**Kick-off: motorised rotary stage**

A builder of cleanroom carrier handlers needs a swivel module to sit on its lift and turn its arm between two stations 180° apart. It takes 150 a year, builds them into its own machine and services them for years. This is an upper-middle product: accuracy and quick service count for more than the last saving, but cost is watched.

**Duty**
- Vertical axis, 15 kg on the flange, 500 N thrust and 50 N·m tilt.
- 22 N·m continuous, 65 N·m peak.
- 176°/s with loads to 0.4 kg·m²; 100°/s with loads to 2.2 kg·m².
- Overtravel must be caught before anything solid is struck, and a broken limit wire must stop the axis.
- Free play under 0.2 mm at 380 mm from the axis.

**Fit (mm, from the axis)**
- Arm seat 147 above the host's face: pilot Ø40 × 2, four M4 and four Ø6 H7 on Ø52.
- Host: M6 at (−95, ±78), (25, 78) and (62, −70); Ø6 dowels at (−95, 62) and (62, 62).
- Nothing more than 15 above the arm seat.
- Plan within 330 × 280, leads to host and arm excepted.
- The arm's cable, up to Ø20, passes down the axis into the host.
- The host's skirt encloses the sides and screws to our frame with M4.
- 8 kg at most, for the lift's sake.

**Surroundings**
- Cleanroom: no exposed rubbing at the output, no escaping grease.
- The host supplies 200 V three-phase and 24 V, and the servo amplifier. Plugs must not be interchangeable; the metal frame must be earthed.
- The motor and its transmission must be replaceable with the module on its host and the arm fitted. A refitted module must return to its place.

We are a precision machining and sheet-metal shop. This volume won't carry casting or moulding tools, and one fitter builds each module with hand tools.

**Design reasoning**

## What the duty asks of the drive

The axis is vertical, so gravity puts no torque on it and it needs no holding brake. A 3,000 rpm servo turning the table at 176°/s (29.3 rpm) needs a ratio of 102.

The hard case is a limit trip at full speed. The table must stop before it meets a solid block. The arm's cable also needs a clear way down the middle, so every rotating part on the axis must be hollow.

## Fitting a drive under a 147 mm flange

| Choice | Taken | Alternative | Why it loses |
|---|---|---|---|
| Motor place | Beside the gear, joined by a belt | In line under the gear | The gear takes 95.5 mm below the flange and the motor 80.5. That makes 176 mm, and it blocks the cable |
| Drive type | Geared servo | Direct-drive ring motor | At about 15 kPa air-gap shear, 22 N·m needs a rotor of about Ø150 × 42. With its stator that is roughly 5 of the 8 kg allowed, before bearing, hub and frame |
| Reducer | Hollow strain wave gear | Hollow planetary with 3′ play | 3′ is 0.33 mm at 380 mm; 0.2 is allowed |
| Main bearing | One crossed roller, 13 high | Two 10 mm ball bearings, 20 apart | 27 mm more height puts the input shaft's end 2 mm below the host's face |
| Frame | Dowelled plates | Cast box | Needs casting tools |

The motor stands upright, shaft down, 90.4 mm from the axis.

## From 0.48 N·m to 22 N·m

The belt gives 2:1 on 30 and 60 teeth. The size 25 gear has ratio 50. With its flexspline fixed and its circular spline driving the table it gives 51:1, so 102:1 in all.

- **Continuous:** (0.48 × 2 × 0.96 − 0.18) × 51 × 0.70 − 1 = about 25 N·m. I rate it at 22; the gear is rated at 39.
- **Peak:** the amplifier limits the motor to 1.06 N·m, which gives 65 N·m by the same sum.
- **Belt:** 1.06 N·m on a 14.3 mm pitch radius is 74 N of pull.

Braking the largest load at the motor's torque limit, with friction helping, may put about 126 N·m through the gear, an estimate still to be tested. Before release it must also be set against the gear maker's limit for momentary torque. Because of this torque the gear's and carrier's screws are class 12.9, tightened to 4 N·m.

## Clamping one bearing between two halves

The 70 × 100 × 13 bearing sits in the gear housing under the deck. The retainer ring presses on its outer ring only, with 0.3 mm left under the ring's flange. The hub and spline carrier clamp the inner ring from both sides, also with 0.3 mm between them.

With 500 N thrust and 50 N·m tilt, the worst of six M4 on Ø110 carries 500/6 + 4 × 50/(6 × 0.11) = 386 N. An M4 A2-70 yields near 3.9 kN. By the same sum the carrier's six on Ø58 carry 658 N, and class 12.9 yields near 9.5 kN.

The hub's Ø91 rim runs in the retainer's Ø92 bore. This 0.5 mm gap seal covers the bearing's own seals without rubbing. A lip seal and two O-rings hold the gear's grease at the input cover and brim. The upper input bearing has only non-contact seals, so grease could creep past it and down inside the shaft; that needs a test.

## A hollow input shaft and a guarded cable

The shaft has a 29 mm bore. Inside it an acetal tube, Ø28 outside and Ø25 inside, turns with the table and keeps the arm's cable off a shaft at 1,500 rpm. The cable leaves through a Ø28 hole in the bottom cover.

## Stopping inside 4.9°

The limit sensors trip 92.1° from mid travel and the arm meets the stop blocks at 97°. I estimate the drive's own inertia at 0.58 kg·m².

- **Full speed, 0.4 kg·m²:** ½ × 0.98 × 3.07² = 4.6 J. Against 1.06 × 102 = 108 N·m that takes 2.4°, and 10 ms of delay adds 1.8°, so 4.2°.
- **100°/s, 2.2 kg·m²:** 3.2° by the same sum.

I plan on 4.7° for both, since torque takes time to build. The margin is thin.

If the arm does arrive under peak torque, it pushes with 65/0.0993 = 655 N. Its edge bears on the acetal block over 15.5 × 2 mm, at 21 MPa. Two Ø4 dowels, 76 mm apart, pin the sector plate to the hub. The nearer one takes about 1.2 kN on 4 × 1.6 mm beside its chamfer, or 190 MPa in stainless steel, ignoring friction. The second stands in a slot, so hole spacing may vary while the angle holds.

The sensors lie on edge with level slots, so the flat flags sweep through them. They conduct while lit, so a cut limit wire reads as a trip. A flag 8.5 mm wide would leave its sensor 0.9° past the stop; at 18 mm it stays in for 7.5°.

## A frame that opens to the left

Front, rear and left plates join a 7 mm base to a 7 mm deck. The left plate slides out on its dowels and frees the motor's way. Screws from under the base would lock the motor in while the module is on its host, so the plate's two lower screws go down into the base from pockets in the plate, open to the outside. A pocket 28 mm high leaves 28 − 4 = 24 mm over the screw's head, and the short leg of a 3 mm L-key needs 20. The right side stays open, so that with the rear plate's window it should let an L-key reach the motor plate's four locking screws on the host. The price is a deck without support at its right edge.

A corner block at the front right carries a clamp plate and passes the interlock leads.

## Pieces, materials and processes

At 150 a year, programmes and simple jigs pay; dedicated moulds do not.

| Pieces | Material | Process | What it asks of the shape |
|---|---|---|---|
| Base, deck, uprights, motor plate | 6061-T6 | Milled | Pockets with corner radii; edge holes in a jig |
| Corner block, clamp plate, sleeve saddle | 6061-T6 | Milled | Holes reached from open faces |
| Housing, hub, carrier, input cover, retainer | 6061-T6 | Turned, then drilled | Seats that face one way cut in one chucking |
| Input shaft | 42CrMo4 | Turned, hardened, ground | Steps that shrink toward the ends |
| Guard tube | Acetal | Turned | Plain flange |
| Stop blocks | Acetal | Milled | Straight ends |
| Sector plate, flags | 304 | Laser-cut; flags bent | Flags 0.8 mm with one step |
| Home sensor's plate | 304 | Punched | Threads in drawn collars |
| Sensor and connector brackets | DC01, nickel | Punched, bent | Threads in drawn collars |
| Bottom cover | 5052-H32 | Laser-cut | Flat, countersunk |
| Cam spacer | 6061-T6 | Turned | Faced to length |
| Scale | ABS | Laser-engraved and cut | Flat |
| Junction board | FR4 | Etched | Flat |

Motor, gear set, bearings, pulleys, belt, seals, sensors and connectors are bought.

## Wiring

The host's three cables arrive in one flat sleeve, clamped to the rear plate. They end at three connectors of different series, with 4, 8 and 10 ways. A junction board under the deck fuses the 24 V and shares it among the sensors. Earth wires bond base, deck and motor plate, one lug to a screw. The uprights are earthed through their screws, so the threads and seats of the frame's screws are masked before anodising.

## Build and service

1. Dowel and screw the front plate, rear plate and corner block to the base; add the connectors.
2. Build bearing, hub, carrier, gear and input cover under the deck.
3. Lower the deck onto the uprights.
4. Bring in the motor from the left, lay on the belt, close the side and draw the belt tight with one M3 screw.
5. Add bottom cover, home sensor's plate, sector, flags, stops and sensors. The plate goes on before the flags, as one of them reaches over its edge.

For the belt, the motor slides 8 mm inward. An arm cable runs through the belt's loop, so it must be unplugged and drawn up first. For the gear, lifting the deck off the uprights with the arm fitted and both supported has to be worked out. If that fails, the buyer must say whether the gear may be changed off the host.

## Check against the brief

The model that follows does not yet have the stop buffers or the gear access that I ask for here. Both hold up its release.

| Target | Verdict |
|---|---|
| 180° between stations | Met: ±90° working, limits at ±92.1° |
| 22 / 65 N·m | 22 met by calculation, at 25, provided the motor keeps its rating on its small plate inside the skirt: its heat is to be tested; 65 is only just reached and is to be tested |
| 176°/s | Met: 3,000 rpm / 102 |
| Stop before the blocks | To be tested under power: 4.7° planned, 4.9° available; missed if the power fails at speed |
| Broken limit wire stops the axis | Met at the sensors; the host's amplifier must read an open line as a trip |
| 15 kg, 500 N, 50 N·m | Screws hold; bearing load and deck flex to be tested |
| Free play under 0.2 mm | To be tested |
| Arm and host interfaces | Met: seat at 147, pilot Ø40 × 2, four M4 and four Ø6 H7 on Ø52; the host's M6 threads and its Ø6 hole and slot at the places asked |
| 15 mm above the arm seat | Met: about 12, at the home sensor's cable |
| Plan 330 × 280 | Met: about 295 × 252 |
| Ø20 cable | Met: Ø25 at the narrowest |
| Skirt fixings | Met: M4 threads in the deck's edges on all four sides, and in the base's edge and front plate |
| 8 kg | Met: about 6.8 by estimate |
| Cleanroom | Nothing exposed rubs at the output; particle count and grease loss to be tested |
| Plugs not interchangeable | Met at the three panel connectors; the junction board's plugs are still to be checked |
| Earthing | Three plates wired; the anodised uprights rely on screws in bare threads and seats, continuity to be tested |
| Service on the host | Missed for the gear: it needs the module off its host. Motor and belt change through the open sides and windows to be tested |
| Return to place | Met: Ø6 hole and slot |
| One fitter, hand tools | Not shown: 16 dowels, a seal and two input bearings are pressed in or on, and the drifts or hand press for them have to be chosen |
| Cost | Not costed |

The weakest point is a power failure at speed. There is no brake and the stops have no buffers, so a coasting table can strike them harder than the 655 N worked out here. The stops need buffers that absorb the 4.6 J of a full-speed table before the arm meets anything solid. Even against a steady 655 N that takes 4.6/655 = 7 mm. Their stroke and their push on the dowels have to be worked out, and may move the blocks outward. The limit flags cover their sensors for 7.5° past the present stops, which is about 13 mm at the arm's point of contact.

design.py (build123d, millimetres) builds the pieces and their assembly, and ends with product, the parts list, where each made piece names the folder of its shop programs. Its other words: bodies: what moves as one, the first standing still; joins: how the copies of a body hold; joints: a tree, each at 0 in the pose drawn; stops: copies that meet at the end of a range; couples: gears, screws, belts and cables; cables: drawn only; order: each copy with the way it comes from, and how far; show: about six seconds of the product at work; part_of: the larger machine; in_place: wound, tied or threaded where it sits; carries: the load of its use; yearly: how many are made in a year; spec: the ratings, loads, sizes and flows of such a product; drives: what moves each axis; tools: tool points with their payload; unit: two parts of one bought reducer or screw. Part 1 of 3:

FILE: design.py
"""Motorized rotary stage: the swivel module of a cleanroom handler.

A 150 W servo drives a hollow strain wave gear by a toothed belt. The hub runs in a crossed roller bearing and carries
a sector plate with scale, flags and striker arm. The origin lies on the swivel axis, at the underside of the base.
"""
import functools
import math

from build123d import *


# ---------------------------------------------------------------- screws and holes
PITCH = {2.5: 0.45, 3: 0.5, 4: 0.7, 5: 0.8, 6: 1}
CORE = {2.5: 2.05, 3: 2.5, 4: 3.3, 5: 4.2, 6: 5}
CLEAR = {2.5: 2.9, 3: 3.4, 4: 4.5, 5: 5.5}  # ISO 273 medium
CAP_HEAD = {2.5: (4.5, 2), 3: (5.5, 2.5), 4: (7, 3), 5: (8.5, 4)}  # ISO 4762: across, key
PAN_HEAD = {3: (5.6, 2.4), 4: (8, 3.1)}  # ISO 7045: across, high
WASHERS = {2.5: (5, 0.5, 0.6), 3: (7, 0.5, 0.7), 4: (8, 0.8, 1), 5: (10, 1, 1.3)}  # plain washer across and thick, spring washer thick
SINK = {3: 6.72, 4: 8.96}  # ISO 10642 heads
CBORE_D, CBORE_DEPTH = 8, 4.4  # for ISO 4762 M4
DOWEL_D, DOWEL_L, DOWEL_IN = 4, 10, 6  # ISO 2338; DOWEL_IN is the pressed length
DOWEL_ROOM = DOWEL_L - DOWEL_IN + 0.5
DOWEL_SLOT = 1  # the second dowel of a pair stands in a slot this much longer than wide
LEAD_IN = 0.5
GEAR_PLAY, PILOT_PLAY, RING_PLAY = 0.01, 0.04, 0.14  # off the diameter of a spigot: the gear's (h6 in H6), the motor's and the input cover's, the two large ones in the deck
UP, DOWN = (Align.CENTER, Align.CENTER, Align.MIN), (Align.CENTER, Align.CENTER, Align.MAX)


def polar(r, angle):
    return r * math.cos(math.radians(angle)), r * math.sin(math.radians(angle))


def bolt_circle(d, count, start=0):
    return [polar(d / 2, start + k * 360 / count) for k in range(count)]


def turned_by(angle, points, x=0):
    """Points of a frame that lies x out from the axis, at that angle."""
    c, s = polar(1, angle)
    return [((x + u) * c - v * s, (x + u) * s + v * c) for u, v in points]


# ---------------------------------------------------------------- frame
PLATE_T = 7
DECK = 140
CEILING = DECK - PLATE_T
WALL_H = CEILING - PLATE_T
LEFT, RIGHT, FRONT, REAR = -143, 96, -107, 109
CORNER_R, FRONT_RIGHT_R, REAR_RIGHT_R = 28, 35, 70
EDGE_TAP = 11  # depth of the M4 threads in the plates' edges

FRONT_X0, FRONT_X1, FRONT_T, FRONT_WEB = LEFT + CORNER_R, 45, 12, 3
FRONT_MID, FRONT_Y = (FRONT_X0 + FRONT_X1) / 2, FRONT + FRONT_T / 2
FRONT_SCREWS = [FRONT_MID + 45 * k for k in (-1.5, -0.5, 0.5, 1.5)]
FRONT_DOWELS = [FRONT_MID - 45, FRONT_MID + 45]
FRONT_POCKET = (140, 92, 8)  # wide, high, corner
FRONT_SLOTS = [((-12, 86), 43, 17), ((-49, 24.5), 24, 8)]  # centre over the plate's lower edge, length, width
FRONT_HOLES = {4: [(-49, 117), (-32, 57.5), (-49, 49.5), (-57, 43), (-102, 43)], 3.4: [(-27.5, 117), (-27.5, 104.5), (-20, 43.5), (-4, 43.5)]}
FRONT_BEVEL = 0.4  # round the slots and holes
SKIRT_X = (FRONT_X0 + 4, FRONT_X1 - 4)  # screws of the host's skirt cover
FRONT_TAPS = [(SKIRT_X[0], 105.5), (SKIRT_X[1], 45)]
SKIRT_LEFT_Y, SKIRT_TAP = -11, 7.5
SKIRT_REAR_X, SKIRT_RIGHT_Y = (-89, -4), (-10, 30)  # threads in the deck's other two edges, between its holes and clear of the leads

WALL_T = 8
REAR_X0, REAR_X1, REAR_Y = FRONT_X0, 39, 101  # rear plate
REAR_SCREWS, REAR_DOWELS = [-107, -67, -12, 32], [-82, 23]
REAR_WINDOWS = [((-48, 90), 52, 44, 16), ((-20, 40), 80, 36, 10)]  # harness way and belt access: centre, wide, high, corner
SIDE_X, SIDE_Y0, SIDE_Y1, SIDE_SCREWS = -131, 3, 93, [12, 84]  # side plate; it slides out to free the motor
SIDE_DOWELS, SIDE_TRACKS = [30, 66], [DOWEL_D, DOWEL_D + DOWEL_SLOT]  # its dowels run to the ends of two tracks in the base, this wide
SIDE_WINDOW = ((48, WALL_H / 2), 50, 76, 10)
SIDE_FEET = [(SIDE_X, 13), (SIDE_X, 83)]  # its lower screws go down into the base, so they come out with the stage on its host
SIDE_WEB, SIDE_POCKET = 6, (11, 28, 2)  # under each head, and the pocket over it for an L-key from outside: wide, high, corner
WALL_SCREWS = [*((x, FRONT_Y) for x in FRONT_SCREWS), *((x, REAR_Y) for x in REAR_SCREWS), *((SIDE_X, y) for y in SIDE_SCREWS)]
WALL_DOWELS = [*((x, FRONT_Y) for x in FRONT_DOWELS), *((x, REAR_Y) for x in REAR_DOWELS)]

BLOCK_X1, BLOCK_Y1, BLOCK_H = 102, -45, 43
BLOCK_LEG, BLOCK_ARM, BLOCK_R = 8, 12, 28  # front leg, side leg, the curve between them
BLOCK_SCREWS = [(76, -101.5), (95, -83), (96, -52)]
BLOCK_DOWELS = [(x, FRONT + BLOCK_LEG / 2) for x in (62, 85)]
BASE_DOWELS = WALL_DOWELS + BLOCK_DOWELS  # in pairs: the first in a hole, the second in a slot
LEAD_Y, LEAD_Z, LEAD_HOLE = -67, 14, 3.3  # way of the interlock leads, lined by their sleeve
CLAMP_W, CLAMP_H, CLAMP_T, CLAMP_Z = BLOCK_X1 - FRONT_X1, 39, 10, 21.5
CLAMP_X = (FRONT_X1 + BLOCK_X1) / 2
CLAMP_HOLES = [(x, y) for x in (-21.5, 21.5) for y in (-9.5, 12.5)]
CLAMP_TAP = 10

COVER_X0, COVER_Y1, COVER_T, COVER_R = -27, 56, 2.5, 6
COVER_SEAT = 3  # the recess is deeper than the sheet is thick, so the base alone bears on the host
COVER_Z = COVER_SEAT - COVER_T
COVER_SCREWS = [(x, y) for x in (COVER_X0 + 6, FRONT_X1 - 6) for y in (-84, COVER_Y1 - 6)]
COVER_HOLE_D = 28  # an arm's cable drops straight from the guard tube through it into the host, tied to the mount beside it
HATCH, ACCESS_D = ((5, -14), 58, 108, 8), 9  # the hatch and two holes let a driver reach the tension screws
MOUNT_HOLES = [(-95, -78), (-95, 78), (25, 78), (62, -70)]  # tapped M6, for the host's screws from below
HOST_PINS, HOST_PIN_D = [(x, 62) for x in (-95, 62)], 6  # H7 hole and slot for the host's ISO 2338 dowels, so the stage comes back to its place
BASE_SPARE = (-122, -92)
TIE_AT, TIE_SIZE = (-128, -75), 15
TIE_MOUNTS = [(*TIE_AT, PLATE_T), (82, -36, PLATE_T), (23, 0, COVER_SEAT)]  # the third is on the bottom cover

# ---------------------------------------------------------------- main bearing and hub
RING_D, RING_PROUD, RING_SUNK, RING_BORE, RING_PCD = 122, 5, 2, 92, 110
RING_TOP, RING_SEAT = DECK + RING_PROUD, DECK - RING_SUNK
RING_SCREWS = bolt_circle(RING_PCD, 6)
RING_RELIEF_ANGLE, RING_RELIEF_DEPTH = 26, 1.5
RECESS_D = RING_D + 0.4
MAIN_ID, MAIN_OD, MAIN_W = 70, 100, 13  # crossed roller bearing RB7013, on h5 and in H7
MAIN_TOP = CEILING - 3
MAIN_Z = MAIN_TOP - MAIN_W
MAIN_SHOULDER_D, MAIN_SHOULDER_H = 77, 1.5  # the inner ring's abutment, on hub and carrier
CARRIER_TOP = MAIN_Z + 5  # carrier and hub are each centred by the inner ring's bore
CLAMP_GAP = 0.3  # under the retainer and under the hub, so that their screws clamp the bearing's rings alone
RING_FACE, HUB_Z = RING_SEAT + CLAMP_GAP, CARRIER_TOP + CLAMP_GAP
DECK_BORE, HOUSING_SUNK, HOUSING_TAP = MAIN_OD + 0.6, 1.5, 12  # the housing is piloted in the top plate's underside
HOUSING_TOP, HOUSING_SCREWS = CEILING + HOUSING_SUNK, bolt_circle(RING_PCD + 1, 6, 30)  # countersunk under the retainer
HOUSING_DOWEL, HOUSING_DOWEL_IN, DECK_DOWEL_D = polar((RING_PCD + 1) / 2, 15), 7, 4.2  # the housing fits the deck one way only

HUB_D, HUB_TOP, HUB_BORE = 91, DECK + 7, 30
HUB_RIM_Z = MAIN_TOP + MAIN_SHOULDER_H  # rim and retainer make a gap seal over the bearing's own seals, so nothing rubs under the flange
PILOT_D, PILOT_H, PILOT_BORE, PILOT_DEPTH = 40, 2, 36, 3
OUTPUT_PCD, OUTPUT_DEPTH, OUTPUT_PIN_D = 52, 8, 6  # H7 for the arm's ISO 2338 dowels, which clock it and carry the torque
OUTPUT_TAPS, OUTPUT_PINS = bolt_circle(OUTPUT_PCD, 4, 25), bolt_circle(OUTPUT_PCD, 4, 70)
GROOVE_R, GROOVE_W, GROOVE_DEPTH, GROOVE_FROM, GROOVE_SPAN = 33, 5, 4, 213, 156
SOCKET_D = 44  # takes the guard tube's flange
CARRIER_PCD, CARRIER_TAP = 58, 10
CARRIER_SCREWS, CARRIER_DOWEL = bolt_circle(CARRIER_PCD, 6), polar(CARRIER_PCD / 2, 90)  # the dowel is shut in between two blind holes

# ---------------------------------------------------------------- strain wave gear, size 25, hat type
GEAR_RATIO = 50 + 1  # flexspline fixed, circular spline out
SPLINE_D, SPLINE_W, SPLINE_SPIGOT, SPLINE_SPIGOT_H, SPLINE_BORE = 85, 8, 68, 3, 64
SPLINE_TOP = MAIN_Z - 14
SPLINE_Z = SPLINE_TOP - SPLINE_W
SPLINE_SCREWS, SPLINE_TAP = bolt_circle(75, 8, 22.5), 7.5
FLEX_D, FLEX_WALL, FLEX_L = 63.6, 0.6, 31
BRIM_D, BRIM_BORE, BRIM_T = 110, 87, 4
BRIM_Z = SPLINE_TOP + 1 - FLEX_L
BRIM_TOP = BRIM_Z + BRIM_T
BRIM_SCREWS = bolt_circle(102, 8, 22.5)
WAVE_D, WAVE_BORE, WAVE_W = 62.2, 38, 9
WAVE_Z = SPLINE_TOP + 0.5 - WAVE_W
ORING_ID, ORING_CORD, GLAND_D, GLAND_W, GLAND_DEPTH = 89.5, 1.5, 91, 2, 1.15
HOUSING_Z = BRIM_Z - 4  # one register in the housing centres both the brim and the input cover
WAIST_D, WAIST_Z0, WAIST_Z1 = 95, BRIM_TOP + 11, MAIN_Z - 5

BALL_ID, BALL_OD, BALL_W = 35, 47, 7  # ball bearing 6807, tight on the shaft and sliding in H7, and the lip seal of the same size
UPPER_Z, LOWER_Z, WAVE_WASHER_H = SPLINE_TOP + SPLINE_SPIGOT_H + 0.5, BRIM_Z - BALL_W, 1.5
CAP_Z, CAP_FLANGE_Z, CAP_BOSS_D = LOWER_Z - WAVE_WASHER_H - 6 - BALL_W, BRIM_Z - 8, 88  # input cover
SHAFT_Z, SHAFT_BORE, SHAFT_END_D, SHAFT_COLLAR_D = 25, 29, 34, 40
SHAFT_FLAT, SHAFT_FLAT_L = 0.6, 7
DISTANCE_D, DISTANCE_FLANGE_D, DISTANCE_FLANGE_T = 39.5, 43, 3  # cam spacer, between wave generator and lower bearing
KEY_W, KEY_L, KEY_DEPTH = 3, 6, 1.8  # DIN 6885 A
TUBE_D, TUBE_BORE, TUBE_Z, TUBE_FLANGE_D, TUBE_FLANGE_T = 28, 25, SHAFT_Z - 3, 43, 2
TUBE_TOP = CARRIER_TOP + TUBE_FLANGE_T
TUBE_RING_ID, TUBE_RING_CORD, TUBE_RING_GAP = 38, 2, 1.55  # this O-ring holds the tube's flange flat, so the tube stays clear of the input shaft

# ---------------------------------------------------------------- belt stage and motor
BELT_PITCH, BELT_W, BELT_T, BELT_Z = 3, 9, 1.2, 33.5  # HTD 3M, 318 long
MOTOR_TEETH, INPUT_TEETH, PULLEY_W, PULLEY_FLANGE = 30, 60, 10, 1
PULLEY_Z = BELT_Z - (PULLEY_W - BELT_W) / 2
PULLEY_TOP = PULLEY_Z + PULLEY_W + PULLEY_FLANGE
INPUT_HUB_D, MOTOR_HUB_D, MOTOR_HUB_L = 46, 18, 6
MOTOR_X = -90.4
MOTOR_SIZE, MOTOR_L, MOTOR_FLANGE_T, MOTOR_PILOT, MOTOR_SHAFT_D, MOTOR_SHAFT_L = 40, 80.5, 5, 30, 8, 25
MOTOR_SCREWS = bolt_circle(46, 4, 45)
MOTOR_PLATE_T, SHAFT_WAY = 6, 38
MOTOR_PLATE_Z = CAP_Z - MOTOR_PLATE_T
SLACK_OFF, TAKE_UP = 8, 2  # the motor slides in this far, so that the belt drops over both pulleys' flanges, and out this far
FORK_X, NOSE_X = -SLACK_OFF, -121  # the plate reaches half round the input shaft
MOTOR_PLATE = [(FORK_X, -42, 4), (FORK_X, 42, 4), (-66, 42, 12), (NOSE_X, 21, 4), (NOSE_X, 2, 4), (-112, -21, 4), (-66, -42, 12)]
MOTOR_WAY = [(-11, 11, 0), (0, 33, 0), (-130, 0, 0)]  # out past the connector bracket, through the side plate's place
TENSION_TAPS, TENSION_TAP = bolt_circle(76, 8, 22.5), 10  # one for each brim screw, so the input cover is right in any of its eight positions
TENSION_SCREWS = [p for p in TENSION_TAPS if p[0] < 0]  # on the host, an L-key reaches them through the open right side and the rear window
DRAW_Y, DRAW_Z, DRAW_TAP = 8, CAP_Z - MOTOR_PLATE_T / 2, 13  # a screw through the side plate draws the belt tight
WINDOW_X0, WINDOW_R, WINDOW_X1, WINDOW_CORNER = -87, 18, -63, 5  # in the top plate, over the motor's encoder

# ---------------------------------------------------------------- sector, flags, stops and sensors
ARM = -6  # where the striker arm points
MID, SWING = -27, 97  # its mid travel, and the swing to each stop
SECTOR_T, SECTOR_R0, SECTOR_R1, SECTOR_FROM, SECTOR_TO = 2, 43, 71, -46, 199
SECTOR_TOP = HUB_TOP + SECTOR_T
ARM_W, ARM_L, ARM_ROOT_R = 20, 109, 10
TAB_AT_R, TAB_R, TAB_MID, TAB_STEP, SECTOR_TAP = 41, 4.5, 96, 78, 10
SECTOR_SCREWS = [polar(TAB_AT_R, TAB_MID + TAB_STEP * k) for k in (-1, 0, 1)]
SECTOR_DOWELS = [polar(TAB_AT_R, TAB_MID + (TAB_STEP - 10) * k) for k in (-1, 1)]  # flush, behind the outer screws; they keep home and take the blow at a stop
SECTOR_DOWEL_IN = DOWEL_L - SECTOR_T
SECTOR_SLOT_ANGLE = TAB_MID - 90  # the second dowel's slot points at the first dowel's hole: their distance may stray, and the angle holds
SCALE_T, SCALE_R0, SCALE_FROM = 0.5, 55, 23
TICK_R, TICK_W, TICK_DEPTH = SCALE_R0 + 1, 0.2, 0.3
SCALE_ZERO = (SCALE_FROM + SECTOR_TO) // 2
TICKS = [(SCALE_ZERO + k, 10 if k % 10 == 0 else 8 if k % 5 == 0 else 4) for k in range(-86, 87)]  # angle, length
INDEX_ANGLE, INDEX_R0, INDEX_R1, INDEX_W = MID + SCALE_ZERO, SECTOR_R1, 83, 1  # the line that the scale is read against

FLAG_T, FLAG_ANGLE = 0.8, 34.7  # the flags carry no load; the arm strikes the stops
LIMIT_FOOT_X0, LIMIT_FOOT_W, LIMIT_LEG, LIMIT_DROP, LIMIT_TIP = 61, 18, 72.2, 4.2, 85  # the blade is as wide as the foot, to stay in its sensor past the stop
LIMIT_HOLES = [(65.5, -4.5), (65.5, 4.5)]
HOME_FOOT_X0, HOME_LEG, HOME_DROP, HOME_TIP, HOME_WING, HOME_WING_X = 99, 110, 3.2, 122, 14, 113
HOME_FOOT_W = ARM_W - 3  # it stays inside the arm's edges, clear of the stops
HOME_HOLES = [(103.5, -5), (103.5, 5)]
FLAG_SCREWS = [*turned_by(-FLAG_ANGLE, LIMIT_HOLES), *turned_by(FLAG_ANGLE, LIMIT_HOLES), *HOME_HOLES]

STOP_R, STOP_W, STOP_H, STOP_SLANT, STOP_CBORE = 98.5, 15, 11, 15, 5
STOP_ANGLES = [MID - SWING - STOP_SLANT, MID + SWING + STOP_SLANT]
STOP_HOLES = [(0, -6), (0, 6)]
STOP_SCREWS = [p for a in STOP_ANGLES for p in turned_by(a, STOP_HOLES, STOP_R)]

SHEET_T, SHEET_R, COLLAR_H = 1.5, 1, 1.2  # brackets: thickness, bend radius, and the collar drawn at each M3 thread
SENSOR_W, SENSOR_H, SENSOR_LIFT, SENSOR_NOSE, SENSOR_TAIL, SENSOR_FLANGE_T = 7, 12, 0.3, 14, 9, 3
SENSOR_SLOT, SENSOR_SLOT_DEPTH, SENSOR_HOLE_Y, SLEEVE_L = 6, 9, 9.5, 13
SENSOR_Z = SENSOR_LIFT + SENSOR_H / 2
BRACKET_W, BRACKET_L, BRACKET_H, BRACKET_NOTCH, BRACKET_CHAMFER = 27, 19, 11.5, 8, 4
BRACKET_NOTCH_X = SENSOR_TAIL + 0.5
BRACKET_HOLES = [(13.5, -7.5), (13.5, 7.5)]
LIMIT_R, LIMIT_ANGLES = 94, [MID - 133, MID + 133]  # each trips 4.9 degrees before its stop, and is still covered 7.5 degrees past it
HOME_R, HOME_ANGLE = 131, -30
LIMIT_SCREWS = [p for a in LIMIT_ANGLES for p in turned_by(a, BRACKET_HOLES, LIMIT_R)]
HOME_SCREWS = turned_by(HOME_ANGLE, BRACKET_HOLES, HOME_R)
SHELF_X0, SHELF_X1, SHELF_Y0, SHELF_Y1, SHELF_CHAMFER = 67, 136, -84, -42, 4  # the home sensor's plate; its tip bears 50 N
SHELF_SCREWS = [(75, -73), (75, -53)]

# ---------------------------------------------------------------- wiring
CLIP_W, CLIP_BORE, CLIP_REACH, CLIP_FOOT_T = 7, 4.6, 7, 2
CLIP_X, CLIP_Y = -117.5, 98
CLIPS = [*((CLIP_X, -53 + 44 * k, 0) for k in range(4)), (-96, CLIP_Y, 90), (-56, CLIP_Y, 90)]
ROW_HOLES = [(SIDE_X, -70 + 15 * k) for k in range(4)]
SPARE_HOLES = [(-113, 25), (-80, 40), (-95, 23), (74, -88), (91, -38)]
BOARD_X0, BOARD_X1, BOARD_Y0, BOARD_Y1, BOARD_T, SPACER_L = -136, -96, -77, -21, 1.6, 8
BOARD_POSTS = [ROW_HOLES[0], ROW_HOLES[3], (-105, -37)]
BOARD_Z = CEILING - SPACER_L
HOST_SOCKET, BOARD_SOCKETS = (-127, -47.5), {"left limit": (-101, -48), "rear limit": (-110, -48), "home": (-101, -60), "interlock": (-101, -71), "arm": (-114, -72)}
PANEL_X, PANEL_Y, PANEL_W, PANEL_H, PANEL_FOOT = -127, -37, 60, 48, 22  # connector bracket
PANEL_HOLES = [(16, -22), (16, 22)]
# Three connector series, so that no plug fits another's socket: place on the bracket, half the ears' pitch, body and stub (deep, wide, high)
PLUGS = {"sensor": ((-21, 28), 14.5, (14, 17, 22), (10, 13, 15)),
         "power": ((2, 28), 13, (14, 14, 17), (10, 11, 12)),
         "encoder": ((22, 22), 12, (12, 10, 15), (10, 8, 10))}
PLUG_EAR_T = 2.5
EARTH_HOLES = [(16, 11 * k) for k in (-1, 0, 1)]  # the bracket's foot is the earth bar: deck, host's core, power connector
EARTH_AT, DECK_EARTH = (-64, -31), turned_by(STOP_ANGLES[0], [(0, 12.5)], STOP_R)[0]  # on the motor plate, and under the deck beneath the left stop
LUG_T, LUG_L = 0.8, 11
SLEEVE_W, SLEEVE_T, SLEEVE_WALL, HOST_CABLE_D = 30, 12, 2, 7.5
SADDLE_X, SADDLE_W, SADDLE_L, SADDLE_H, SADDLE_PITCH = -97, 12, 52, 17, 41
SADDLE_GAP, SADDLE_SPAN = 10.8, SLEEVE_W - 1.2  # closes the sleeve onto its cables and squeezes its walls by 17%
HARNESS_Y, HARNESS_Z = REAR_Y + WALL_T / 2 + SADDLE_GAP / 2, 104
HARNESS = [(-84, HARNESS_Y, HARNESS_Z), (-186, HARNESS_Y, HARNESS_Z), (-186, 60, 79), (-167, -2, 48), (-185, -54, 33), (-220, -124, 17)]
SADDLE_SCREWS = [(SADDLE_X, HARNESS_Z - PLATE_T + s * SADDLE_PITCH / 2) for s in (-1, 1)]
ARM_PLUG_AT = (163, -30, 86)

DECK_M3 = [*((x, y) for x, y, _ in CLIPS), *ROW_HOLES, BOARD_POSTS[2], *SPARE_HOLES, *LIMIT_SCREWS, *SHELF_SCREWS, DECK_EARTH]
PANEL_SCREWS, EARTH_SCREWS = ([(PANEL_X + x, PANEL_Y + y) for x, y in holes] for holes in (PANEL_HOLES, EARTH_HOLES))
SUNK_SCREWS = [p for p in WALL_SCREWS if p[1] == FRONT_Y and p[0] > COVER_X0]  # these lie under the bottom cover
BASE_SCREWS = BLOCK_SCREWS + [p for p in WALL_SCREWS if p not in SUNK_SCREWS and p[0] != SIDE_X]
ACCESS_HOLES = [p for p in TENSION_SCREWS if p[0] < COVER_X0]


# ---------------------------------------------------------------- sketches and hole features
def outline(points, plane=Plane.XY):
    """A face through corners (x, y) or (x, y, radius)."""
    area = sum(a[0] * b[1] - a[1] * b[0] for a, b in zip(points, [*points[1:], points[0]]))
    with BuildSketch() as s:
        Polygon(*(p[:2] for p in (points if area > 0 else points[::-1])), align=None)
        for x, y, *radius in points:
            if radius:
                fillet(s.vertices().sort_by_distance((x, y, 0))[0], radius[0])
    return plane * s.sketch


def window(centre, wide, high, corner):
    return outline([(centre[0] + u * wide / 2, centre[1] + v * high / 2, corner) for u, v in ((-1, -1), (1, -1), (1, 1), (-1, 1))])


def wedge(start, end, r=200):
    return outline([(0, 0), *(polar(r, start + (end - start) * k / 6) for k in range(7))])


def profile(z0, *corners):
    """Half section of a turned piece over its datum z0, from corners (diameter, level) or (diameter, level, chamfer), as (radius, z)."""
    plain, points = [Vector(c[0] / 2, c[1] - z0) for c in corners], []
    for k, (p, c) in enumerate(zip(plain, corners)):
        points += [p + (plain[n % len(plain)] - p).normalized() * c[2] for n in (k - 1, k + 1)] if len(c) > 2 else [p]
    return [(round(p.X, 3), round(p.Y, 3)) for p in points]


def face_at(z, points, way=1):
    """Places on a level face that looks up (1) or down (-1)."""
    return Locations(*(Location((x, y, z), (0 if way > 0 else 180, 0, 0)) for x, y in points))


def bored(d, depth):
    Cylinder(d / 2, depth, align=DOWN, mode=Mode.SUBTRACT)


def blind_tapped(m, depth):
    bored(m, depth)
    bored(CORE[m], depth + 3 * PITCH[m])


def counterbored(through, depth=CBORE_DEPTH):
    bored(CLEAR[4], through)
    bored(CBORE_D, depth)


def countersunk(m, through):
    bored(CLEAR[m], through)
    Cone(CLEAR[m] / 2, SINK[m] / 2, (SINK[m] - CLEAR[m]) / 2, align=DOWN, mode=Mode.SUBTRACT)


def dowel_hole(depth, d=DOWEL_D):
    bored(d, depth)
    bored(d - 0.2, depth + 0.6)


def collared(m):
    """A thread in sheet, with its collar drawn out on the far side."""
    with Locations((0, 0, -SHEET_T)):
        Cylinder((m + SHEET_T) / 2, COLLAR_H, align=DOWN)
    bored(m, SHEET_T + COLLAR_H)


def dowel_slot(place, d=DOWEL_D, angle=0):
    with BuildSketch() as s:
        SlotCenterToCenter(DOWEL_SLOT, d, rotation=angle)
    return Pos(*place) * s.sketch


def edge_holes(screws, lower, upper, thickness, both=True):
    """Threads in both edges of an upright or in the upper one alone, and the dowel holes of its lower and upper edge."""
    for y, tip, dowels in ((0, 90, lower), (WALL_H, -90, upper)):
        if both or y:
            with Locations(*(Location((x, y, thickness / 2), (tip, 0, 0)) for x in screws)):
                blind_tapped(4, EDGE_TAP)
        for x in dowels:
            with Locations(Location((x, y, thickness / 2), (tip, 0, 0))):
                dowel_hole(DOWEL_IN)
                with Locations((0, 0, -DOWEL_IN - 0.6)):
                    Cone(0, DOWEL_D / 2 - 0.1, 0.3 * DOWEL_D, align=DOWN, mode=Mode.SUBTRACT)


# ---------------------------------------------------------------- frame pieces
TOP_OUTLINE = [(LEFT, FRONT, CORNER_R), (RIGHT, FRONT, FRONT_RIGHT_R), (RIGHT, REAR, REAR_RIGHT_R), (LEFT, REAR, CORNER_R)]
BASE_OUTLINE = [(LEFT, FRONT, CORNER_R), (BLOCK_X1, FRONT), (BLOCK_X1, REAR, REAR_RIGHT_R), (LEFT, REAR, CORNER_R)]
COVER_RECESS = [(COVER_X0 - 0.3, FRONT - 12), (FRONT_X1 + 0.3, FRONT - 12), (FRONT_X1 + 0.3, COVER_Y1 + 0.3, COVER_R), (COVER_X0 - 0.3, COVER_Y1 + 0.3, COVER_R)]
COVER_OUTLINE = [(COVER_X0, FRONT), (FRONT_X1, FRONT), (FRONT_X1, COVER_Y1, COVER_R), (COVER_X0, COVER_Y1, COVER_R)]
FRONT_OUTLINE = [(FRONT_X0, 0), (FRONT_X1, 0), (FRONT_X1, WALL_H), (FRONT_X0, WALL_H)]
REAR_OUTLINE = [(REAR_X0, 0), (REAR_X1, 0), (REAR_X1, WALL_H), (REAR_X0, WALL_H)]
SIDE_OUTLINE = [(SIDE_Y0, 0), (SIDE_Y1, 0), (SIDE_Y1, WALL_H), (SIDE_Y0, WALL_H)]
BLOCK_OUTLINE = [(FRONT_X1, FRONT), (BLOCK_X1, FRONT), (BLOCK_X1, BLOCK_Y1), (BLOCK_X1 - BLOCK_ARM, BLOCK_Y1), (BLOCK_X1 - BLOCK_ARM, FRONT + BLOCK_LEG, BLOCK_R), (FRONT_X1, FRONT + BLOCK_LEG)]
BLOCK_TAPS = [(CLAMP_X + x, CLAMP_Z + z - PLATE_T) for x, z in CLAMP_HOLES]
CLAMP_OUTLINE = [(u * CLAMP_W / 2, v * CLAMP_H / 2, 1) for u, v in ((-1, -1), (1, -1), (1, 1), (-1, 1))]


def motor_window():
    with BuildSketch() as s:
        add(outline([(WINDOW_X0, -WINDOW_R), (WINDOW_X1, -WINDOW_R, WINDOW_CORNER), (WINDOW_X1, WINDOW_R, WINDOW_CORNER), (WINDOW_X0, WINDOW_R)]))
        with Locations((WINDOW_X0, 0)):
            Circle(WINDOW_R)
    return s.sketch


def make_top_plate():
    with BuildPart() as p:
        extrude(outline(TOP_OUTLINE), PLATE_T)
        extrude(motor_window(), PLATE_T, mode=Mode.SUBTRACT)
        with face_at(PLATE_T, [(0, 0)]):
            bored(DECK_BORE, PLATE_T)
            bored(RECESS_D, RING_SUNK)
        with face_at(0, [(0, 0)], -1):
            bored(RING_D, HOUSING_SUNK)
        with face_at(PLATE_T - RING_SUNK, HOUSING_SCREWS):
            countersunk(4, PLATE_T)
        with face_at(PLATE_T, RING_SCREWS):
            bored(CLEAR[4], PLATE_T)
        with face_at(PLATE_T, WALL_SCREWS):
            counterbored(PLATE_T)
        with face_at(PLATE_T, STOP_SCREWS):
            bored(4, PLATE_T)
        with face_at(PLATE_T, DECK_M3):
            bored(3, PLATE_T)
        with face_at(PLATE_T, [HOUSING_DOWEL]):
            bored(DECK_DOWEL_D, PLATE_T)
        with face_at(0, WALL_DOWELS[::2], -1):
            dowel_hole(DOWEL_ROOM)
        for place in WALL_DOWELS[1::2]:
            extrude(dowel_slot(place), DOWEL_ROOM, mode=Mode.SUBTRACT)
        with Locations(*(Location((x, FRONT, PLATE_T / 2), (90, 0, 0)) for x in SKIRT_X), Location((LEFT, SKIRT_LEFT_Y, PLATE_T / 2), (0, -90, 0)),
                       *(Location((x, REAR, PLATE_T / 2), (-90, 0, 0)) for x in SKIRT_REAR_X), *(Location((RIGHT, y, PLATE_T / 2), (0, 90, 0)) for y in SKIRT_RIGHT_Y)):
            blind_tapped(4, SKIRT_TAP)
        with BuildSketch(Plane.XY.offset(PLATE_T)):
            with Locations(polar((INDEX_R0 + INDEX_R1) / 2, INDEX_ANGLE)):
                SlotCenterToCenter(INDEX_R1 - INDEX_R0, INDEX_W, rotation=INDEX_ANGLE)
        extrude(amount=-TICK_DEPTH, mode=Mode.SUBTRACT)
    return p.part


def side_track(width):
    """The middle of a track's open end and of its round end."""
    return LEFT - width, SIDE_X + (DOWEL_D - width) / 2


def make_base_plate():
    with BuildPart() as p:
        extrude(outline(BASE_OUTLINE), PLATE_T)
        extrude(outline(COVER_RECESS), COVER_SEAT, mode=Mode.SUBTRACT)
        extrude(window(*HATCH), PLATE_T, mode=Mode.SUBTRACT)
        with face_at(0, BASE_SCREWS, -1):
            countersunk(4, PLATE_T)
        with face_at(COVER_SEAT, SUNK_SCREWS, -1):
            countersunk(4, PLATE_T)
        for pairs, d in ((BASE_DOWELS, DOWEL_D), (HOST_PINS, HOST_PIN_D)):
            with face_at(PLATE_T, pairs[::2]):
                bored(d, PLATE_T)
            for place in pairs[1::2]:
                extrude(dowel_slot(place, d), PLATE_T, mode=Mode.SUBTRACT)
        with BuildSketch(Plane.XY.offset(PLATE_T)):
            for y, width in zip(SIDE_DOWELS, SIDE_TRACKS):
                x0, x1 = side_track(width)
                SlotCenterPoint(((x0 + x1) / 2, y), (x1, y), width)
        extrude(amount=-DOWEL_ROOM, mode=Mode.SUBTRACT)
        with face_at(PLATE_T, ACCESS_HOLES):
            bored(ACCESS_D, PLATE_T)
        with face_at(PLATE_T, SIDE_FEET):
            bored(4, PLATE_T)
        with face_at(PLATE_T, MOUNT_HOLES):
            bored(6, PLATE_T)
        with face_at(PLATE_T, [*COVER_SCREWS, *PANEL_SCREWS, *EARTH_SCREWS, BASE_SPARE]):
            bored(3, PLATE_T)
        with Locations(Location((SKIRT_X[0], FRONT, PLATE_T / 2), (90, 0, 0))):
            blind_tapped(4, SKIRT_TAP)
    return p.part


def make_bottom_cover():
    with BuildPart() as p:
        extrude(outline(COVER_OUTLINE), COVER_T)
        with face_at(COVER_T, [(0, 0)]):
            bored(COVER_HOLE_D, COVER_T)
        with face_at(0, COVER_SCREWS, -1):
            countersunk(3, COVER_T)
    return p.part


def front_pocket():
    return window((FRONT_MID, WALL_H / 2), *FRONT_POCKET)


def make_front_plate():
    """Lies flat, with its outer face up."""
    with BuildPart() as p:
        extrude(outline(FRONT_OUTLINE), FRONT_T)
        extrude(front_pocket(), FRONT_T - FRONT_WEB, mode=Mode.SUBTRACT)
        with BuildSketch():
            for centre, length, width in FRONT_SLOTS:
                with Locations(centre):
                    SlotOverall(length, width)
        extrude(amount=FRONT_T, mode=Mode.SUBTRACT)
        for d, points in FRONT_HOLES.items():
            with face_at(FRONT_T, points):
                bored(d, FRONT_T)
        chamfer(p.faces().sort_by(Axis.Z)[-1].inner_wires().edges(), FRONT_BEVEL)
        with face_at(FRONT_T, FRONT_TAPS):
            bored(4, FRONT_T)
        edge_holes(FRONT_SCREWS, FRONT_DOWELS, FRONT_DOWELS, FRONT_T)
    return p.part


def make_rear_plate():
    with BuildPart() as p:
        extrude(outline(REAR_OUTLINE), WALL_T)
        for opening in REAR_WINDOWS:
            extrude(window(*opening), WALL_T, mode=Mode.SUBTRACT)
        with face_at(WALL_T, SADDLE_SCREWS):
            bored(4, WALL_T)
        edge_holes(REAR_SCREWS, REAR_DOWELS, REAR_DOWELS, WALL_T)
    return p.part


def make_side_plate():
    with BuildPart() as p:
        extrude(outline(SIDE_OUTLINE), WALL_T)
        extrude(window(*SIDE_WINDOW), WALL_T, mode=Mode.SUBTRACT)
        with face_at(WALL_T, [(DRAW_Y, DRAW_Z - PLATE_T)]):
            bored(CLEAR[3], WALL_T)
        for _, y in SIDE_FEET:
            extrude(window((y, SIDE_WEB + SIDE_POCKET[1] / 2), *SIDE_POCKET), WALL_T, mode=Mode.SUBTRACT)
        with Locations(*(Location((y, SIDE_WEB, WALL_T / 2), (-90, 0, 0)) for _, y in SIDE_FEET)):
            bored(CLEAR[4], SIDE_WEB)
        edge_holes(SIDE_SCREWS, SIDE_DOWELS, [], WALL_T, both=False)
    return p.part


def make_corner_block():
    with BuildPart() as p:
        extrude(outline(BLOCK_OUTLINE), BLOCK_H)
        with face_at(0, BLOCK_SCREWS, -1):
            blind_tapped(4, EDGE_TAP)
        with face_at(0, BLOCK_DOWELS, -1):
            dowel_hole(DOWEL_IN)
        with Locations(*(Location((x, FRONT, z), (90, 0, 0)) for x, z in BLOCK_TAPS)):
            blind_tapped(5, CLAMP_TAP)
        with Locations(Location((BLOCK_X1, LEAD_Y, LEAD_Z - PLATE_T), (0, 90, 0))):
            bored(LEAD_HOLE, BLOCK_ARM + 2)
    return p.part


def make_clamp_plate():
    with BuildPart() as p:
        extrude(outline(CLAMP_OUTLINE), CLAMP_T)
        chamfer(p.faces().sort_by(Axis.Z)[-1].edges(), LEAD_IN)
        with face_at(CLAMP_T, CLAMP_HOLES):
            bored(CLEAR[5], CLAMP_T)
    return p.part


# ---------------------------------------------------------------- turned pieces of the joint
C = LEAD_IN
HOUSING_D = RING_D - RING_PLAY
RETAINER = profile(MAIN_TOP, (RING_BORE, MAIN_TOP, C), (MAIN_OD - RING_PLAY, MAIN_TOP, C), (MAIN_OD - RING_PLAY, RING_FACE), (RING_D, RING_FACE, C), (RING_D, RING_TOP, C), (RING_BORE, RING_TOP, 0.3))
HOUSING = profile(HOUSING_Z, (BRIM_BORE, BRIM_TOP), (BRIM_D, BRIM_TOP), (BRIM_D, HOUSING_Z, C), (HOUSING_D, HOUSING_Z, C), (HOUSING_D, WAIST_Z0), (WAIST_D, WAIST_Z0), (WAIST_D, WAIST_Z1), (HOUSING_D, WAIST_Z1),
                  (HOUSING_D, HOUSING_TOP, C), (MAIN_OD, HOUSING_TOP, C), (MAIN_OD, MAIN_Z), (RING_BORE, MAIN_Z), (RING_BORE, MAIN_Z - 1), (BRIM_BORE, MAIN_Z - 1))
HUB = profile(HUB_Z, (SOCKET_D, HUB_Z, C), (MAIN_ID, HUB_Z, C), (MAIN_ID, MAIN_TOP), (MAIN_SHOULDER_D, MAIN_TOP, 0.3), (MAIN_SHOULDER_D, HUB_RIM_Z), (HUB_D, HUB_RIM_Z, C),
              (HUB_D, HUB_TOP, C), (PILOT_D, HUB_TOP), (PILOT_D, HUB_TOP + PILOT_H, C), (PILOT_BORE, HUB_TOP + PILOT_H, C), (PILOT_BORE, HUB_TOP + PILOT_H - PILOT_DEPTH),
              (HUB_BORE, HUB_TOP + PILOT_H - PILOT_DEPTH, C), (HUB_BORE, TUBE_TOP + TUBE_RING_GAP, C), (SOCKET_D, TUBE_TOP + TUBE_RING_GAP))
CARRIER_RIM_Z = MAIN_Z - MAIN_SHOULDER_H
CARRIER_REGISTER_D, CARRIER_SEAT_D = SPLINE_SPIGOT + 0.03, BALL_OD + 0.02  # both close to size as the carrier screws are tightened
CARRIER = profile(SPLINE_TOP, (CARRIER_REGISTER_D, SPLINE_TOP, 0.3), (SPLINE_D, SPLINE_TOP, C), (SPLINE_D, CARRIER_RIM_Z, C), (MAIN_SHOULDER_D, CARRIER_RIM_Z), (MAIN_SHOULDER_D, MAIN_Z), (MAIN_ID, MAIN_Z),
                  (MAIN_ID, CARRIER_TOP, C), (TUBE_D + 0.1, CARRIER_TOP, C), (TUBE_D + 0.1, UPPER_Z + BALL_W + 1),
                  (BALL_OD - 4, UPPER_Z + BALL_W + 1), (BALL_OD - 4, UPPER_Z + BALL_W), (CARRIER_SEAT_D, UPPER_Z + BALL_W), (CARRIER_SEAT_D, UPPER_Z, C), (CARRIER_REGISTER_D, UPPER_Z))
INPUT_COVER = profile(CAP_Z, (BALL_OD, CAP_Z, C), (CAP_BOSS_D, CAP_Z, C), (CAP_BOSS_D, CAP_FLANGE_Z), (BRIM_D - PILOT_PLAY, CAP_FLANGE_Z, 0.3), (BRIM_D - PILOT_PLAY, BRIM_Z, C),
                      (BRIM_BORE - 1, BRIM_Z, 0.3), (BRIM_BORE - 1, BRIM_Z - 1), (BALL_OD, BRIM_Z - 1, C), (BALL_OD, LOWER_Z - WAVE_WASHER_H), (BALL_OD - 6, LOWER_Z - WAVE_WASHER_H),
                      (BALL_OD - 6, CAP_Z + BALL_W), (BALL_OD, CAP_Z + BALL_W))
JOURNAL_D, WAVE_SEAT_D, PULLEY_SEAT_D = BALL_ID + 0.01, WAVE_BORE - 0.02, SHAFT_END_D - 0.02  # k5, g6, g6
CAM_SPACER = profile(BRIM_Z, (BALL_ID + 0.1, BRIM_Z, 0.3), (DISTANCE_D, BRIM_Z, 0.3), (DISTANCE_D, WAVE_Z - DISTANCE_FLANGE_T), (DISTANCE_FLANGE_D, WAVE_Z - DISTANCE_FLANGE_T, 0.3),
                     (DISTANCE_FLANGE_D, WAVE_Z, 0.3), (BALL_ID + 0.1, WAVE_Z, C))
GUARD_TUBE = profile(TUBE_Z, (TUBE_BORE, TUBE_Z, 0.8), (TUBE_D, TUBE_Z, 0.3), (TUBE_D, TUBE_TOP - TUBE_FLANGE_T), (TUBE_FLANGE_D, TUBE_TOP - TUBE_FLANGE_T), (TUBE_FLANGE_D, TUBE_TOP), (TUBE_BORE, TUBE_TOP, 1))
SEAL_RAMP = 1.6  # a cone of 15 degrees leads the seal's lip onto its track
TRACK_RELIEF, TRACK_TOP = 0.15, LOWER_Z - 2  # the track lies within the seal's h11 and under the bearing's bore, so the bearing passes without scoring it
TRACK_D = JOURNAL_D - TRACK_RELIEF
KEY_Z, WAVE_SEAT_Z = WAVE_Z + WAVE_W / 2, WAVE_Z + 0.1


def shaft_profile(stock=0):
    """The input shaft; stock is what turning leaves a side on the seats that are ground."""
    end, track, journal, seat = (d + 2 * stock for d in (PULLEY_SEAT_D, TRACK_D, JOURNAL_D, WAVE_SEAT_D))
    return profile(SHAFT_Z, (SHAFT_BORE, SHAFT_Z, 0.3), (end, SHAFT_Z, C + stock), (end, PULLEY_TOP), (track, PULLEY_TOP + SEAL_RAMP), (track, TRACK_TOP), (journal, TRACK_TOP + C), (journal, WAVE_SEAT_Z),
                   (seat, WAVE_SEAT_Z, 0.3 + stock), (seat, WAVE_Z + WAVE_W), (SHAFT_COLLAR_D, WAVE_Z + WAVE_W), (SHAFT_COLLAR_D, UPPER_Z), (journal, UPPER_Z),
                   (journal, UPPER_Z + BALL_W, C + stock), (SHAFT_BORE, UPPER_Z + BALL_W, 0.3))


def gland(z, way):
    """The O-ring's groove, in a face that looks up (1) or down (-1)."""
    return outline([((GLAND_D + u * GLAND_W) / 2, z - way * v * GLAND_DEPTH) for u, v in ((-1, 0), (1, 0), (1, 1), (-1, 1))], Plane.XZ)


def make_retainer_ring():
    top = RING_TOP - MAIN_TOP
    with BuildPart() as p:
        revolve(outline(RETAINER, Plane.XZ), Axis.Z)
        extrude(Pos(0, 0, top) * wedge(180 - RING_RELIEF_ANGLE, 180 + RING_RELIEF_ANGLE), -RING_RELIEF_DEPTH, mode=Mode.SUBTRACT)
        with face_at(top, RING_SCREWS):
            counterbored(RING_PROUD + RING_SUNK)
    return p.part


def make_gear_housing():
    with BuildPart() as p:
        revolve(outline(HOUSING, Plane.XZ), Axis.Z)
        revolve(gland(BRIM_TOP - HOUSING_Z, -1), Axis.Z, mode=Mode.SUBTRACT)
        with face_at(HOUSING_TOP - HOUSING_Z, [*RING_SCREWS, *HOUSING_SCREWS]):
            blind_tapped(4, HOUSING_TAP)
        with face_at(HOUSING_TOP - HOUSING_Z, [HOUSING_DOWEL]):
            dowel_hole(HOUSING_DOWEL_IN)
        with face_at(BRIM_TOP - HOUSING_Z, BRIM_SCREWS, -1):
            bored(4, WAIST_Z0 - BRIM_TOP)
    return p.part


def hub_groove():
    with BuildSketch() as s:
        SlotArc(Edge.make_circle(GROOVE_R, start_angle=0, end_angle=GROOVE_SPAN).rotate(Axis.Z, GROOVE_FROM), GROOVE_W)
    return s.sketch


def make_hub():
    top = HUB_TOP - HUB_Z
    with BuildPart() as p:
        revolve(outline(HUB, Plane.XZ), Axis.Z)
        extrude(Pos(0, 0, top) * hub_groove(), GROOVE_DEPTH, dir=(0, 0, -1), mode=Mode.SUBTRACT)
        with face_at(top, OUTPUT_TAPS):
            blind_tapped(4, OUTPUT_DEPTH)
        with face_at(top, OUTPUT_PINS):
            dowel_hole(OUTPUT_DEPTH, OUTPUT_PIN_D)
        with face_at(top, SECTOR_SCREWS):
            blind_tapped(4, SECTOR_TAP)
        with face_at(top, SECTOR_DOWELS):
            dowel_hole(SECTOR_DOWEL_IN)
        with face_at(0, CARRIER_SCREWS, -1):
            blind_tapped(4, CARRIER_TAP)
        with face_at(0, [CARRIER_DOWEL], -1):
            dowel_hole(DOWEL_IN)
    return p.part


def make_spline_carrier():
    with BuildPart() as p:
        revolve(outline(CARRIER, Plane.XZ), Axis.Z)
        with face_at(UPPER_Z - SPLINE_TOP, CARRIER_SCREWS, -1):
            counterbored(CARRIER_TOP - UPPER_Z)
        with face_at(CARRIER_TOP - SPLINE_TOP, [CARRIER_DOWEL]):
            dowel_hole(DOWEL_ROOM)
        with face_at(0, SPLINE_SCREWS, -1):
            blind_tapped(4, SPLINE_TAP)
    return p.part


def make_input_cover():
    with BuildPart() as p:
        revolve(outline(INPUT_COVER, Plane.XZ), Axis.Z)
        revolve(gland(BRIM_Z - CAP_Z, 1), Axis.Z, mode=Mode.SUBTRACT)
        with face_at(BRIM_Z - CAP_Z, BRIM_SCREWS):
            bored(CLEAR[4], BRIM_Z - CAP_FLANGE_Z)
        with face_at(0, TENSION_TAPS, -1):
            blind_tapped(4, TENSION_TAP)
    return p.part


def make_input_shaft():
    with BuildPart() as p:
        revolve(outline(shaft_profile(), Plane.XZ), Axis.Z)
        with BuildSketch(Plane.YZ.offset(WAVE_BORE / 2 - KEY_DEPTH)):
            with Locations((0, KEY_Z - SHAFT_Z)):
                SlotOverall(KEY_L, KEY_W, rotation=90)
        extrude(amount=KEY_W, mode=Mode.SUBTRACT)
        with Locations((SHAFT_END_D / 2 - SHAFT_FLAT, 0, 0)):
            Box(2, SHAFT_END_D, SHAFT_FLAT_L, align=(Align.MIN, Align.CENTER, Align.MIN), mode=Mode.SUBTRACT)
    return p.part


def make_cam_spacer():
    with BuildPart() as p:
        revolve(outline(CAM_SPACER, Plane.XZ), Axis.Z)
    return p.part


def make_guard_tube():
    with BuildPart() as p:
        revolve(outline(GUARD_TUBE, Plane.XZ), Axis.Z)
    return p.part


MOTOR_TAPS = [(MOTOR_X + x, y) for x, y in MOTOR_SCREWS]
TENSION_SLOTS = [(x + (TAKE_UP - SLACK_OFF) / 2, y) for x, y in TENSION_SCREWS]


def motor_blank():
    with BuildSketch() as s:
        add(outline(MOTOR_PLATE))
        with Locations((FORK_X, 0)):
            Circle(SHAFT_WAY / 2, mode=Mode.SUBTRACT)
    return s.sketch

def make_motor_plate():
    with BuildPart() as p:
        extrude(motor_blank(), MOTOR_PLATE_T)
        with BuildSketch():
            with Locations(*TENSION_SLOTS):
                SlotCenterToCenter(SLACK_OFF + TAKE_UP, CLEAR[4])
            with Locations((MOTOR_X, 0)):
                Circle(MOTOR_PILOT / 2)
        extrude(amount=MOTOR_PLATE_T, mode=Mode.SUBTRACT)
        with Locations(Location((NOSE_X, DRAW_Y, DRAW_Z - MOTOR_PLATE_Z), (0, -90, 0))):
            blind_tapped(3, DRAW_TAP)
        with face_at(MOTOR_PLATE_T, MOTOR_TAPS):
            bored(4, MOTOR_PLATE_T)
        with face_at(MOTOR_PLATE_T, [EARTH_AT]):
            bored(3, MOTOR_PLATE_T)
    return p.part


# ---------------------------------------------------------------- what the deck carries
def band(r0, start):
    with BuildSketch() as s:
        Circle(SECTOR_R1)
        Circle(r0, mode=Mode.SUBTRACT)
        add(wedge(start, SECTOR_TO), mode=Mode.INTERSECT)
    return s.sketch


def sector_blank():
    with BuildSketch() as s:
        add(band(SECTOR_R0, SECTOR_FROM))
        add(outline([(SCALE_R0, -ARM_W / 2), (ARM_L, -ARM_W / 2), (ARM_L, ARM_W / 2), (SCALE_R0, ARM_W / 2)]))
        for side in (-1, 1):
            fillet(s.vertices().sort_by_distance((SECTOR_R1, side * ARM_W / 2, 0))[0], ARM_ROOT_R)
        with Locations(SECTOR_SCREWS[1]):
            Circle(TAB_R)
        for screw_at, dowel_at in zip(SECTOR_SCREWS[::2], SECTOR_DOWELS):
            SlotCenterPoint((Vector(screw_at) + Vector(dowel_at)) / 2, dowel_at, 2 * TAB_R)
        fillet([v for v in s.vertices() if any(abs(math.dist((v.X, v.Y), c) - TAB_R) < 0.01 for c in SECTOR_SCREWS + SECTOR_DOWELS) and abs(math.hypot(v.X, v.Y) - SECTOR_R0) < 0.01], 1)
    return s.sketch


def make_sector_plate():
    with BuildPart() as p:
        extrude(sector_blank(), SECTOR_T)
        with face_at(SECTOR_T, SECTOR_SCREWS):
            bored(CLEAR[4], SECTOR_T)
        with face_at(SECTOR_T, SECTOR_DOWELS[:1]):
            bored(DOWEL_D, SECTOR_T)
        extrude(dowel_slot(SECTOR_DOWELS[1], angle=SECTOR_SLOT_ANGLE), SECTOR_T, mode=Mode.SUBTRACT)
        with face_at(SECTOR_T, FLAG_SCREWS):
            bored(2.5, SECTOR_T)
    return p.part


SCALE_TICKS = [(a, 4 if abs(a - FLAG_ANGLE) < 10 else length) for a, length in TICKS]  # short beside the flag's foot


def scale_blank():
    """Notched round the flag's foot, which is clamped on the steel."""
    x0, half = LIMIT_FOOT_X0 - 0.4, LIMIT_FOOT_W / 2 + 0.4
    with BuildSketch() as s:
        add(band(SCALE_R0, SCALE_FROM))
        add(outline(turned_by(FLAG_ANGLE, [(x0, -half), (LIMIT_TIP, -half), (LIMIT_TIP, half), (x0, half)])), mode=Mode.SUBTRACT)
    return s.sketch


def make_scale():
    with BuildPart() as p:
        extrude(scale_blank(), SCALE_T)
        for length in {length for _, length in SCALE_TICKS}:
            with Locations(*(Location((*polar(TICK_R, a), SCALE_T), (0, 0, a)) for a, n in SCALE_TICKS if n == length)):
                Box(length, TICK_W, TICK_DEPTH, align=(Align.MIN, Align.CENTER, Align.MAX), mode=Mode.SUBTRACT)
    return p.part


def joggle(x0, leg, drop, x1):
    """Side view of a flag: foot, leg and blade, bent at one thickness."""
    t = FLAG_T
    return outline([(x0, 0), (leg, 0, t), (leg, -drop, 2 * t), (x1, -drop), (x1, t - drop), (leg + t, t - drop, t), (leg + t, t, 2 * t), (x0, t)], Plane.XZ)


def angle_section(foot, high):
    """Side view of a bracket."""
    t = SHEET_T
    return outline([(0, 0, t + SHEET_R), (foot, 0), (foot, t), (t, t, SHEET_R), (t, high), (0, high)], Plane.XZ)


LIMIT_HALF = [(LIMIT_FOOT_X0, LIMIT_FOOT_W / 2, 1), (LIMIT_TIP, LIMIT_FOOT_W / 2, 1)]
LIMIT_PLAN = [*LIMIT_HALF, *((x, -y, *r) for x, y, *r in LIMIT_HALF[::-1])]
HOME_PLAN = [(HOME_FOOT_X0, HOME_FOOT_W / 2, 1), (HOME_TIP, HOME_FOOT_W / 2, 1), (HOME_TIP, -HOME_WING, 1), (HOME_WING_X, -HOME_WING, 1), (HOME_WING_X, -HOME_FOOT_W / 2), (HOME_FOOT_X0, -HOME_FOOT_W / 2, 1)]


def make_limit_flag():
    with BuildPart() as p:
        extrude(joggle(LIMIT_FOOT_X0, LIMIT_LEG, LIMIT_DROP, LIMIT_TIP), LIMIT_FOOT_W, both=True)
        extrude(outline(LIMIT_PLAN), 2 * LIMIT_DROP, both=True, mode=Mode.INTERSECT)
        with face_at(FLAG_T, LIMIT_HOLES):
            bored(CLEAR[2.5], FLAG_T)
    return p.part


def make_home_flag():
    with BuildPart() as p:
        extrude(joggle(HOME_FOOT_X0, HOME_LEG, HOME_DROP, HOME_TIP), ARM_W, both=True)
        extrude(outline(HOME_PLAN), 2 * HOME_DROP, both=True, mode=Mode.INTERSECT)
        with face_at(FLAG_T, HOME_HOLES):
            bored(CLEAR[2.5], FLAG_T)
    return p.part


def stop_half_length(u):
    """Both ends lie along the arm's edge as it strikes."""
    slant = math.radians(STOP_SLANT)
    return (STOP_R + u) * math.tan(slant) - ARM_W / 2 / math.cos(slant)


STOP_OUTLINE = [(u * STOP_W / 2, v * stop_half_length(u * STOP_W / 2)) for u, v in ((-1, -1), (1, -1), (1, 1), (-1, 1))]


def make_stop_block():
    with BuildPart() as p:
        extrude(outline(STOP_OUTLINE), STOP_H)
        with face_at(STOP_H, STOP_HOLES):
            counterbored(STOP_H, STOP_CBORE)
    return p.part


def bracket_plan():
    """Two ears, with the sensor's notch between them."""
    half = [(BRACKET_NOTCH_X, BRACKET_NOTCH / 2), (0, BRACKET_NOTCH / 2), (0, BRACKET_W / 2), (BRACKET_L - BRACKET_CHAMFER, BRACKET_W / 2), (BRACKET_L, BRACKET_W / 2 - BRACKET_CHAMFER)]
    return outline([*half, *((x, -y) for x, y in half[::-1])])


SENSOR_HOLES = [(-SENSOR_HOLE_Y, SENSOR_Z), (SENSOR_HOLE_Y, SENSOR_Z)]


def make_sensor_bracket():
    with BuildPart() as p:
        extrude(angle_section(BRACKET_L, BRACKET_H), BRACKET_W, both=True)
        extrude(bracket_plan(), BRACKET_H, mode=Mode.INTERSECT)
        with face_at(SHEET_T, BRACKET_HOLES):
            bored(CLEAR[3], SHEET_T)
        with Locations(*(Location((0, y, z), (0, -90, 0)) for y, z in SENSOR_HOLES)):
            collared(3)
    return p.part


def shelf_blank():
    with BuildSketch() as s:
        add(outline([(SHELF_X0, SHELF_Y0), (SHELF_X1, SHELF_Y0), (SHELF_X1, SHELF_Y1), (SHELF_X0, SHELF_Y1)]))
        chamfer(s.vertices(), SHELF_CHAMFER)
    return s.sketch


def make_home_plate():
    with BuildPart() as p:
        extrude(shelf_blank(), SHEET_T)
        with face_at(SHEET_T, SHELF_SCREWS):
            bored(CLEAR[3], SHEET_T)
        with face_at(SHEET_T, HOME_SCREWS):
            collared(3)
    return p.part


# ---------------------------------------------------------------- pieces of the wiring
PANEL_TAPS = [(y, z + s * ear) for (y, z), ear, _, _ in PLUGS.values() for s in (-1, 1)]
PANEL_CUTOUTS = [(place, stub[1] + 0.6, stub[2] + 0.6) for place, _, _, stub in PLUGS.values()]


def make_connector_bracket():
    with BuildPart() as p:
        extrude(angle_section(PANEL_FOOT, PANEL_H), PANEL_W / 2, both=True)
        with BuildSketch(Plane.YZ):
            for place, wide, high in PANEL_CUTOUTS:
                with Locations(place):
                    Rectangle(wide, high)
        extrude(amount=SHEET_T, mode=Mode.SUBTRACT)
        with Locations(*(Location((0, y, z), (0, -90, 0)) for y, z in PANEL_TAPS)):
            collared(3)
        with face_at(SHEET_T, PANEL_HOLES + EARTH_HOLES):
            bored(CLEAR[3], SHEET_T)
    return p.part


SADDLE_OUTLINE = [(-SADDLE_L / 2, 0), (-SADDLE_SPAN / 2, 0), (-SADDLE_SPAN / 2, SADDLE_GAP, 5), (SADDLE_SPAN / 2, SADDLE_GAP, 5), (SADDLE_SPAN / 2, 0),
                  (SADDLE_L / 2, 0), (SADDLE_L / 2, SADDLE_H, 1), (-SADDLE_L / 2, SADDLE_H, 1)]
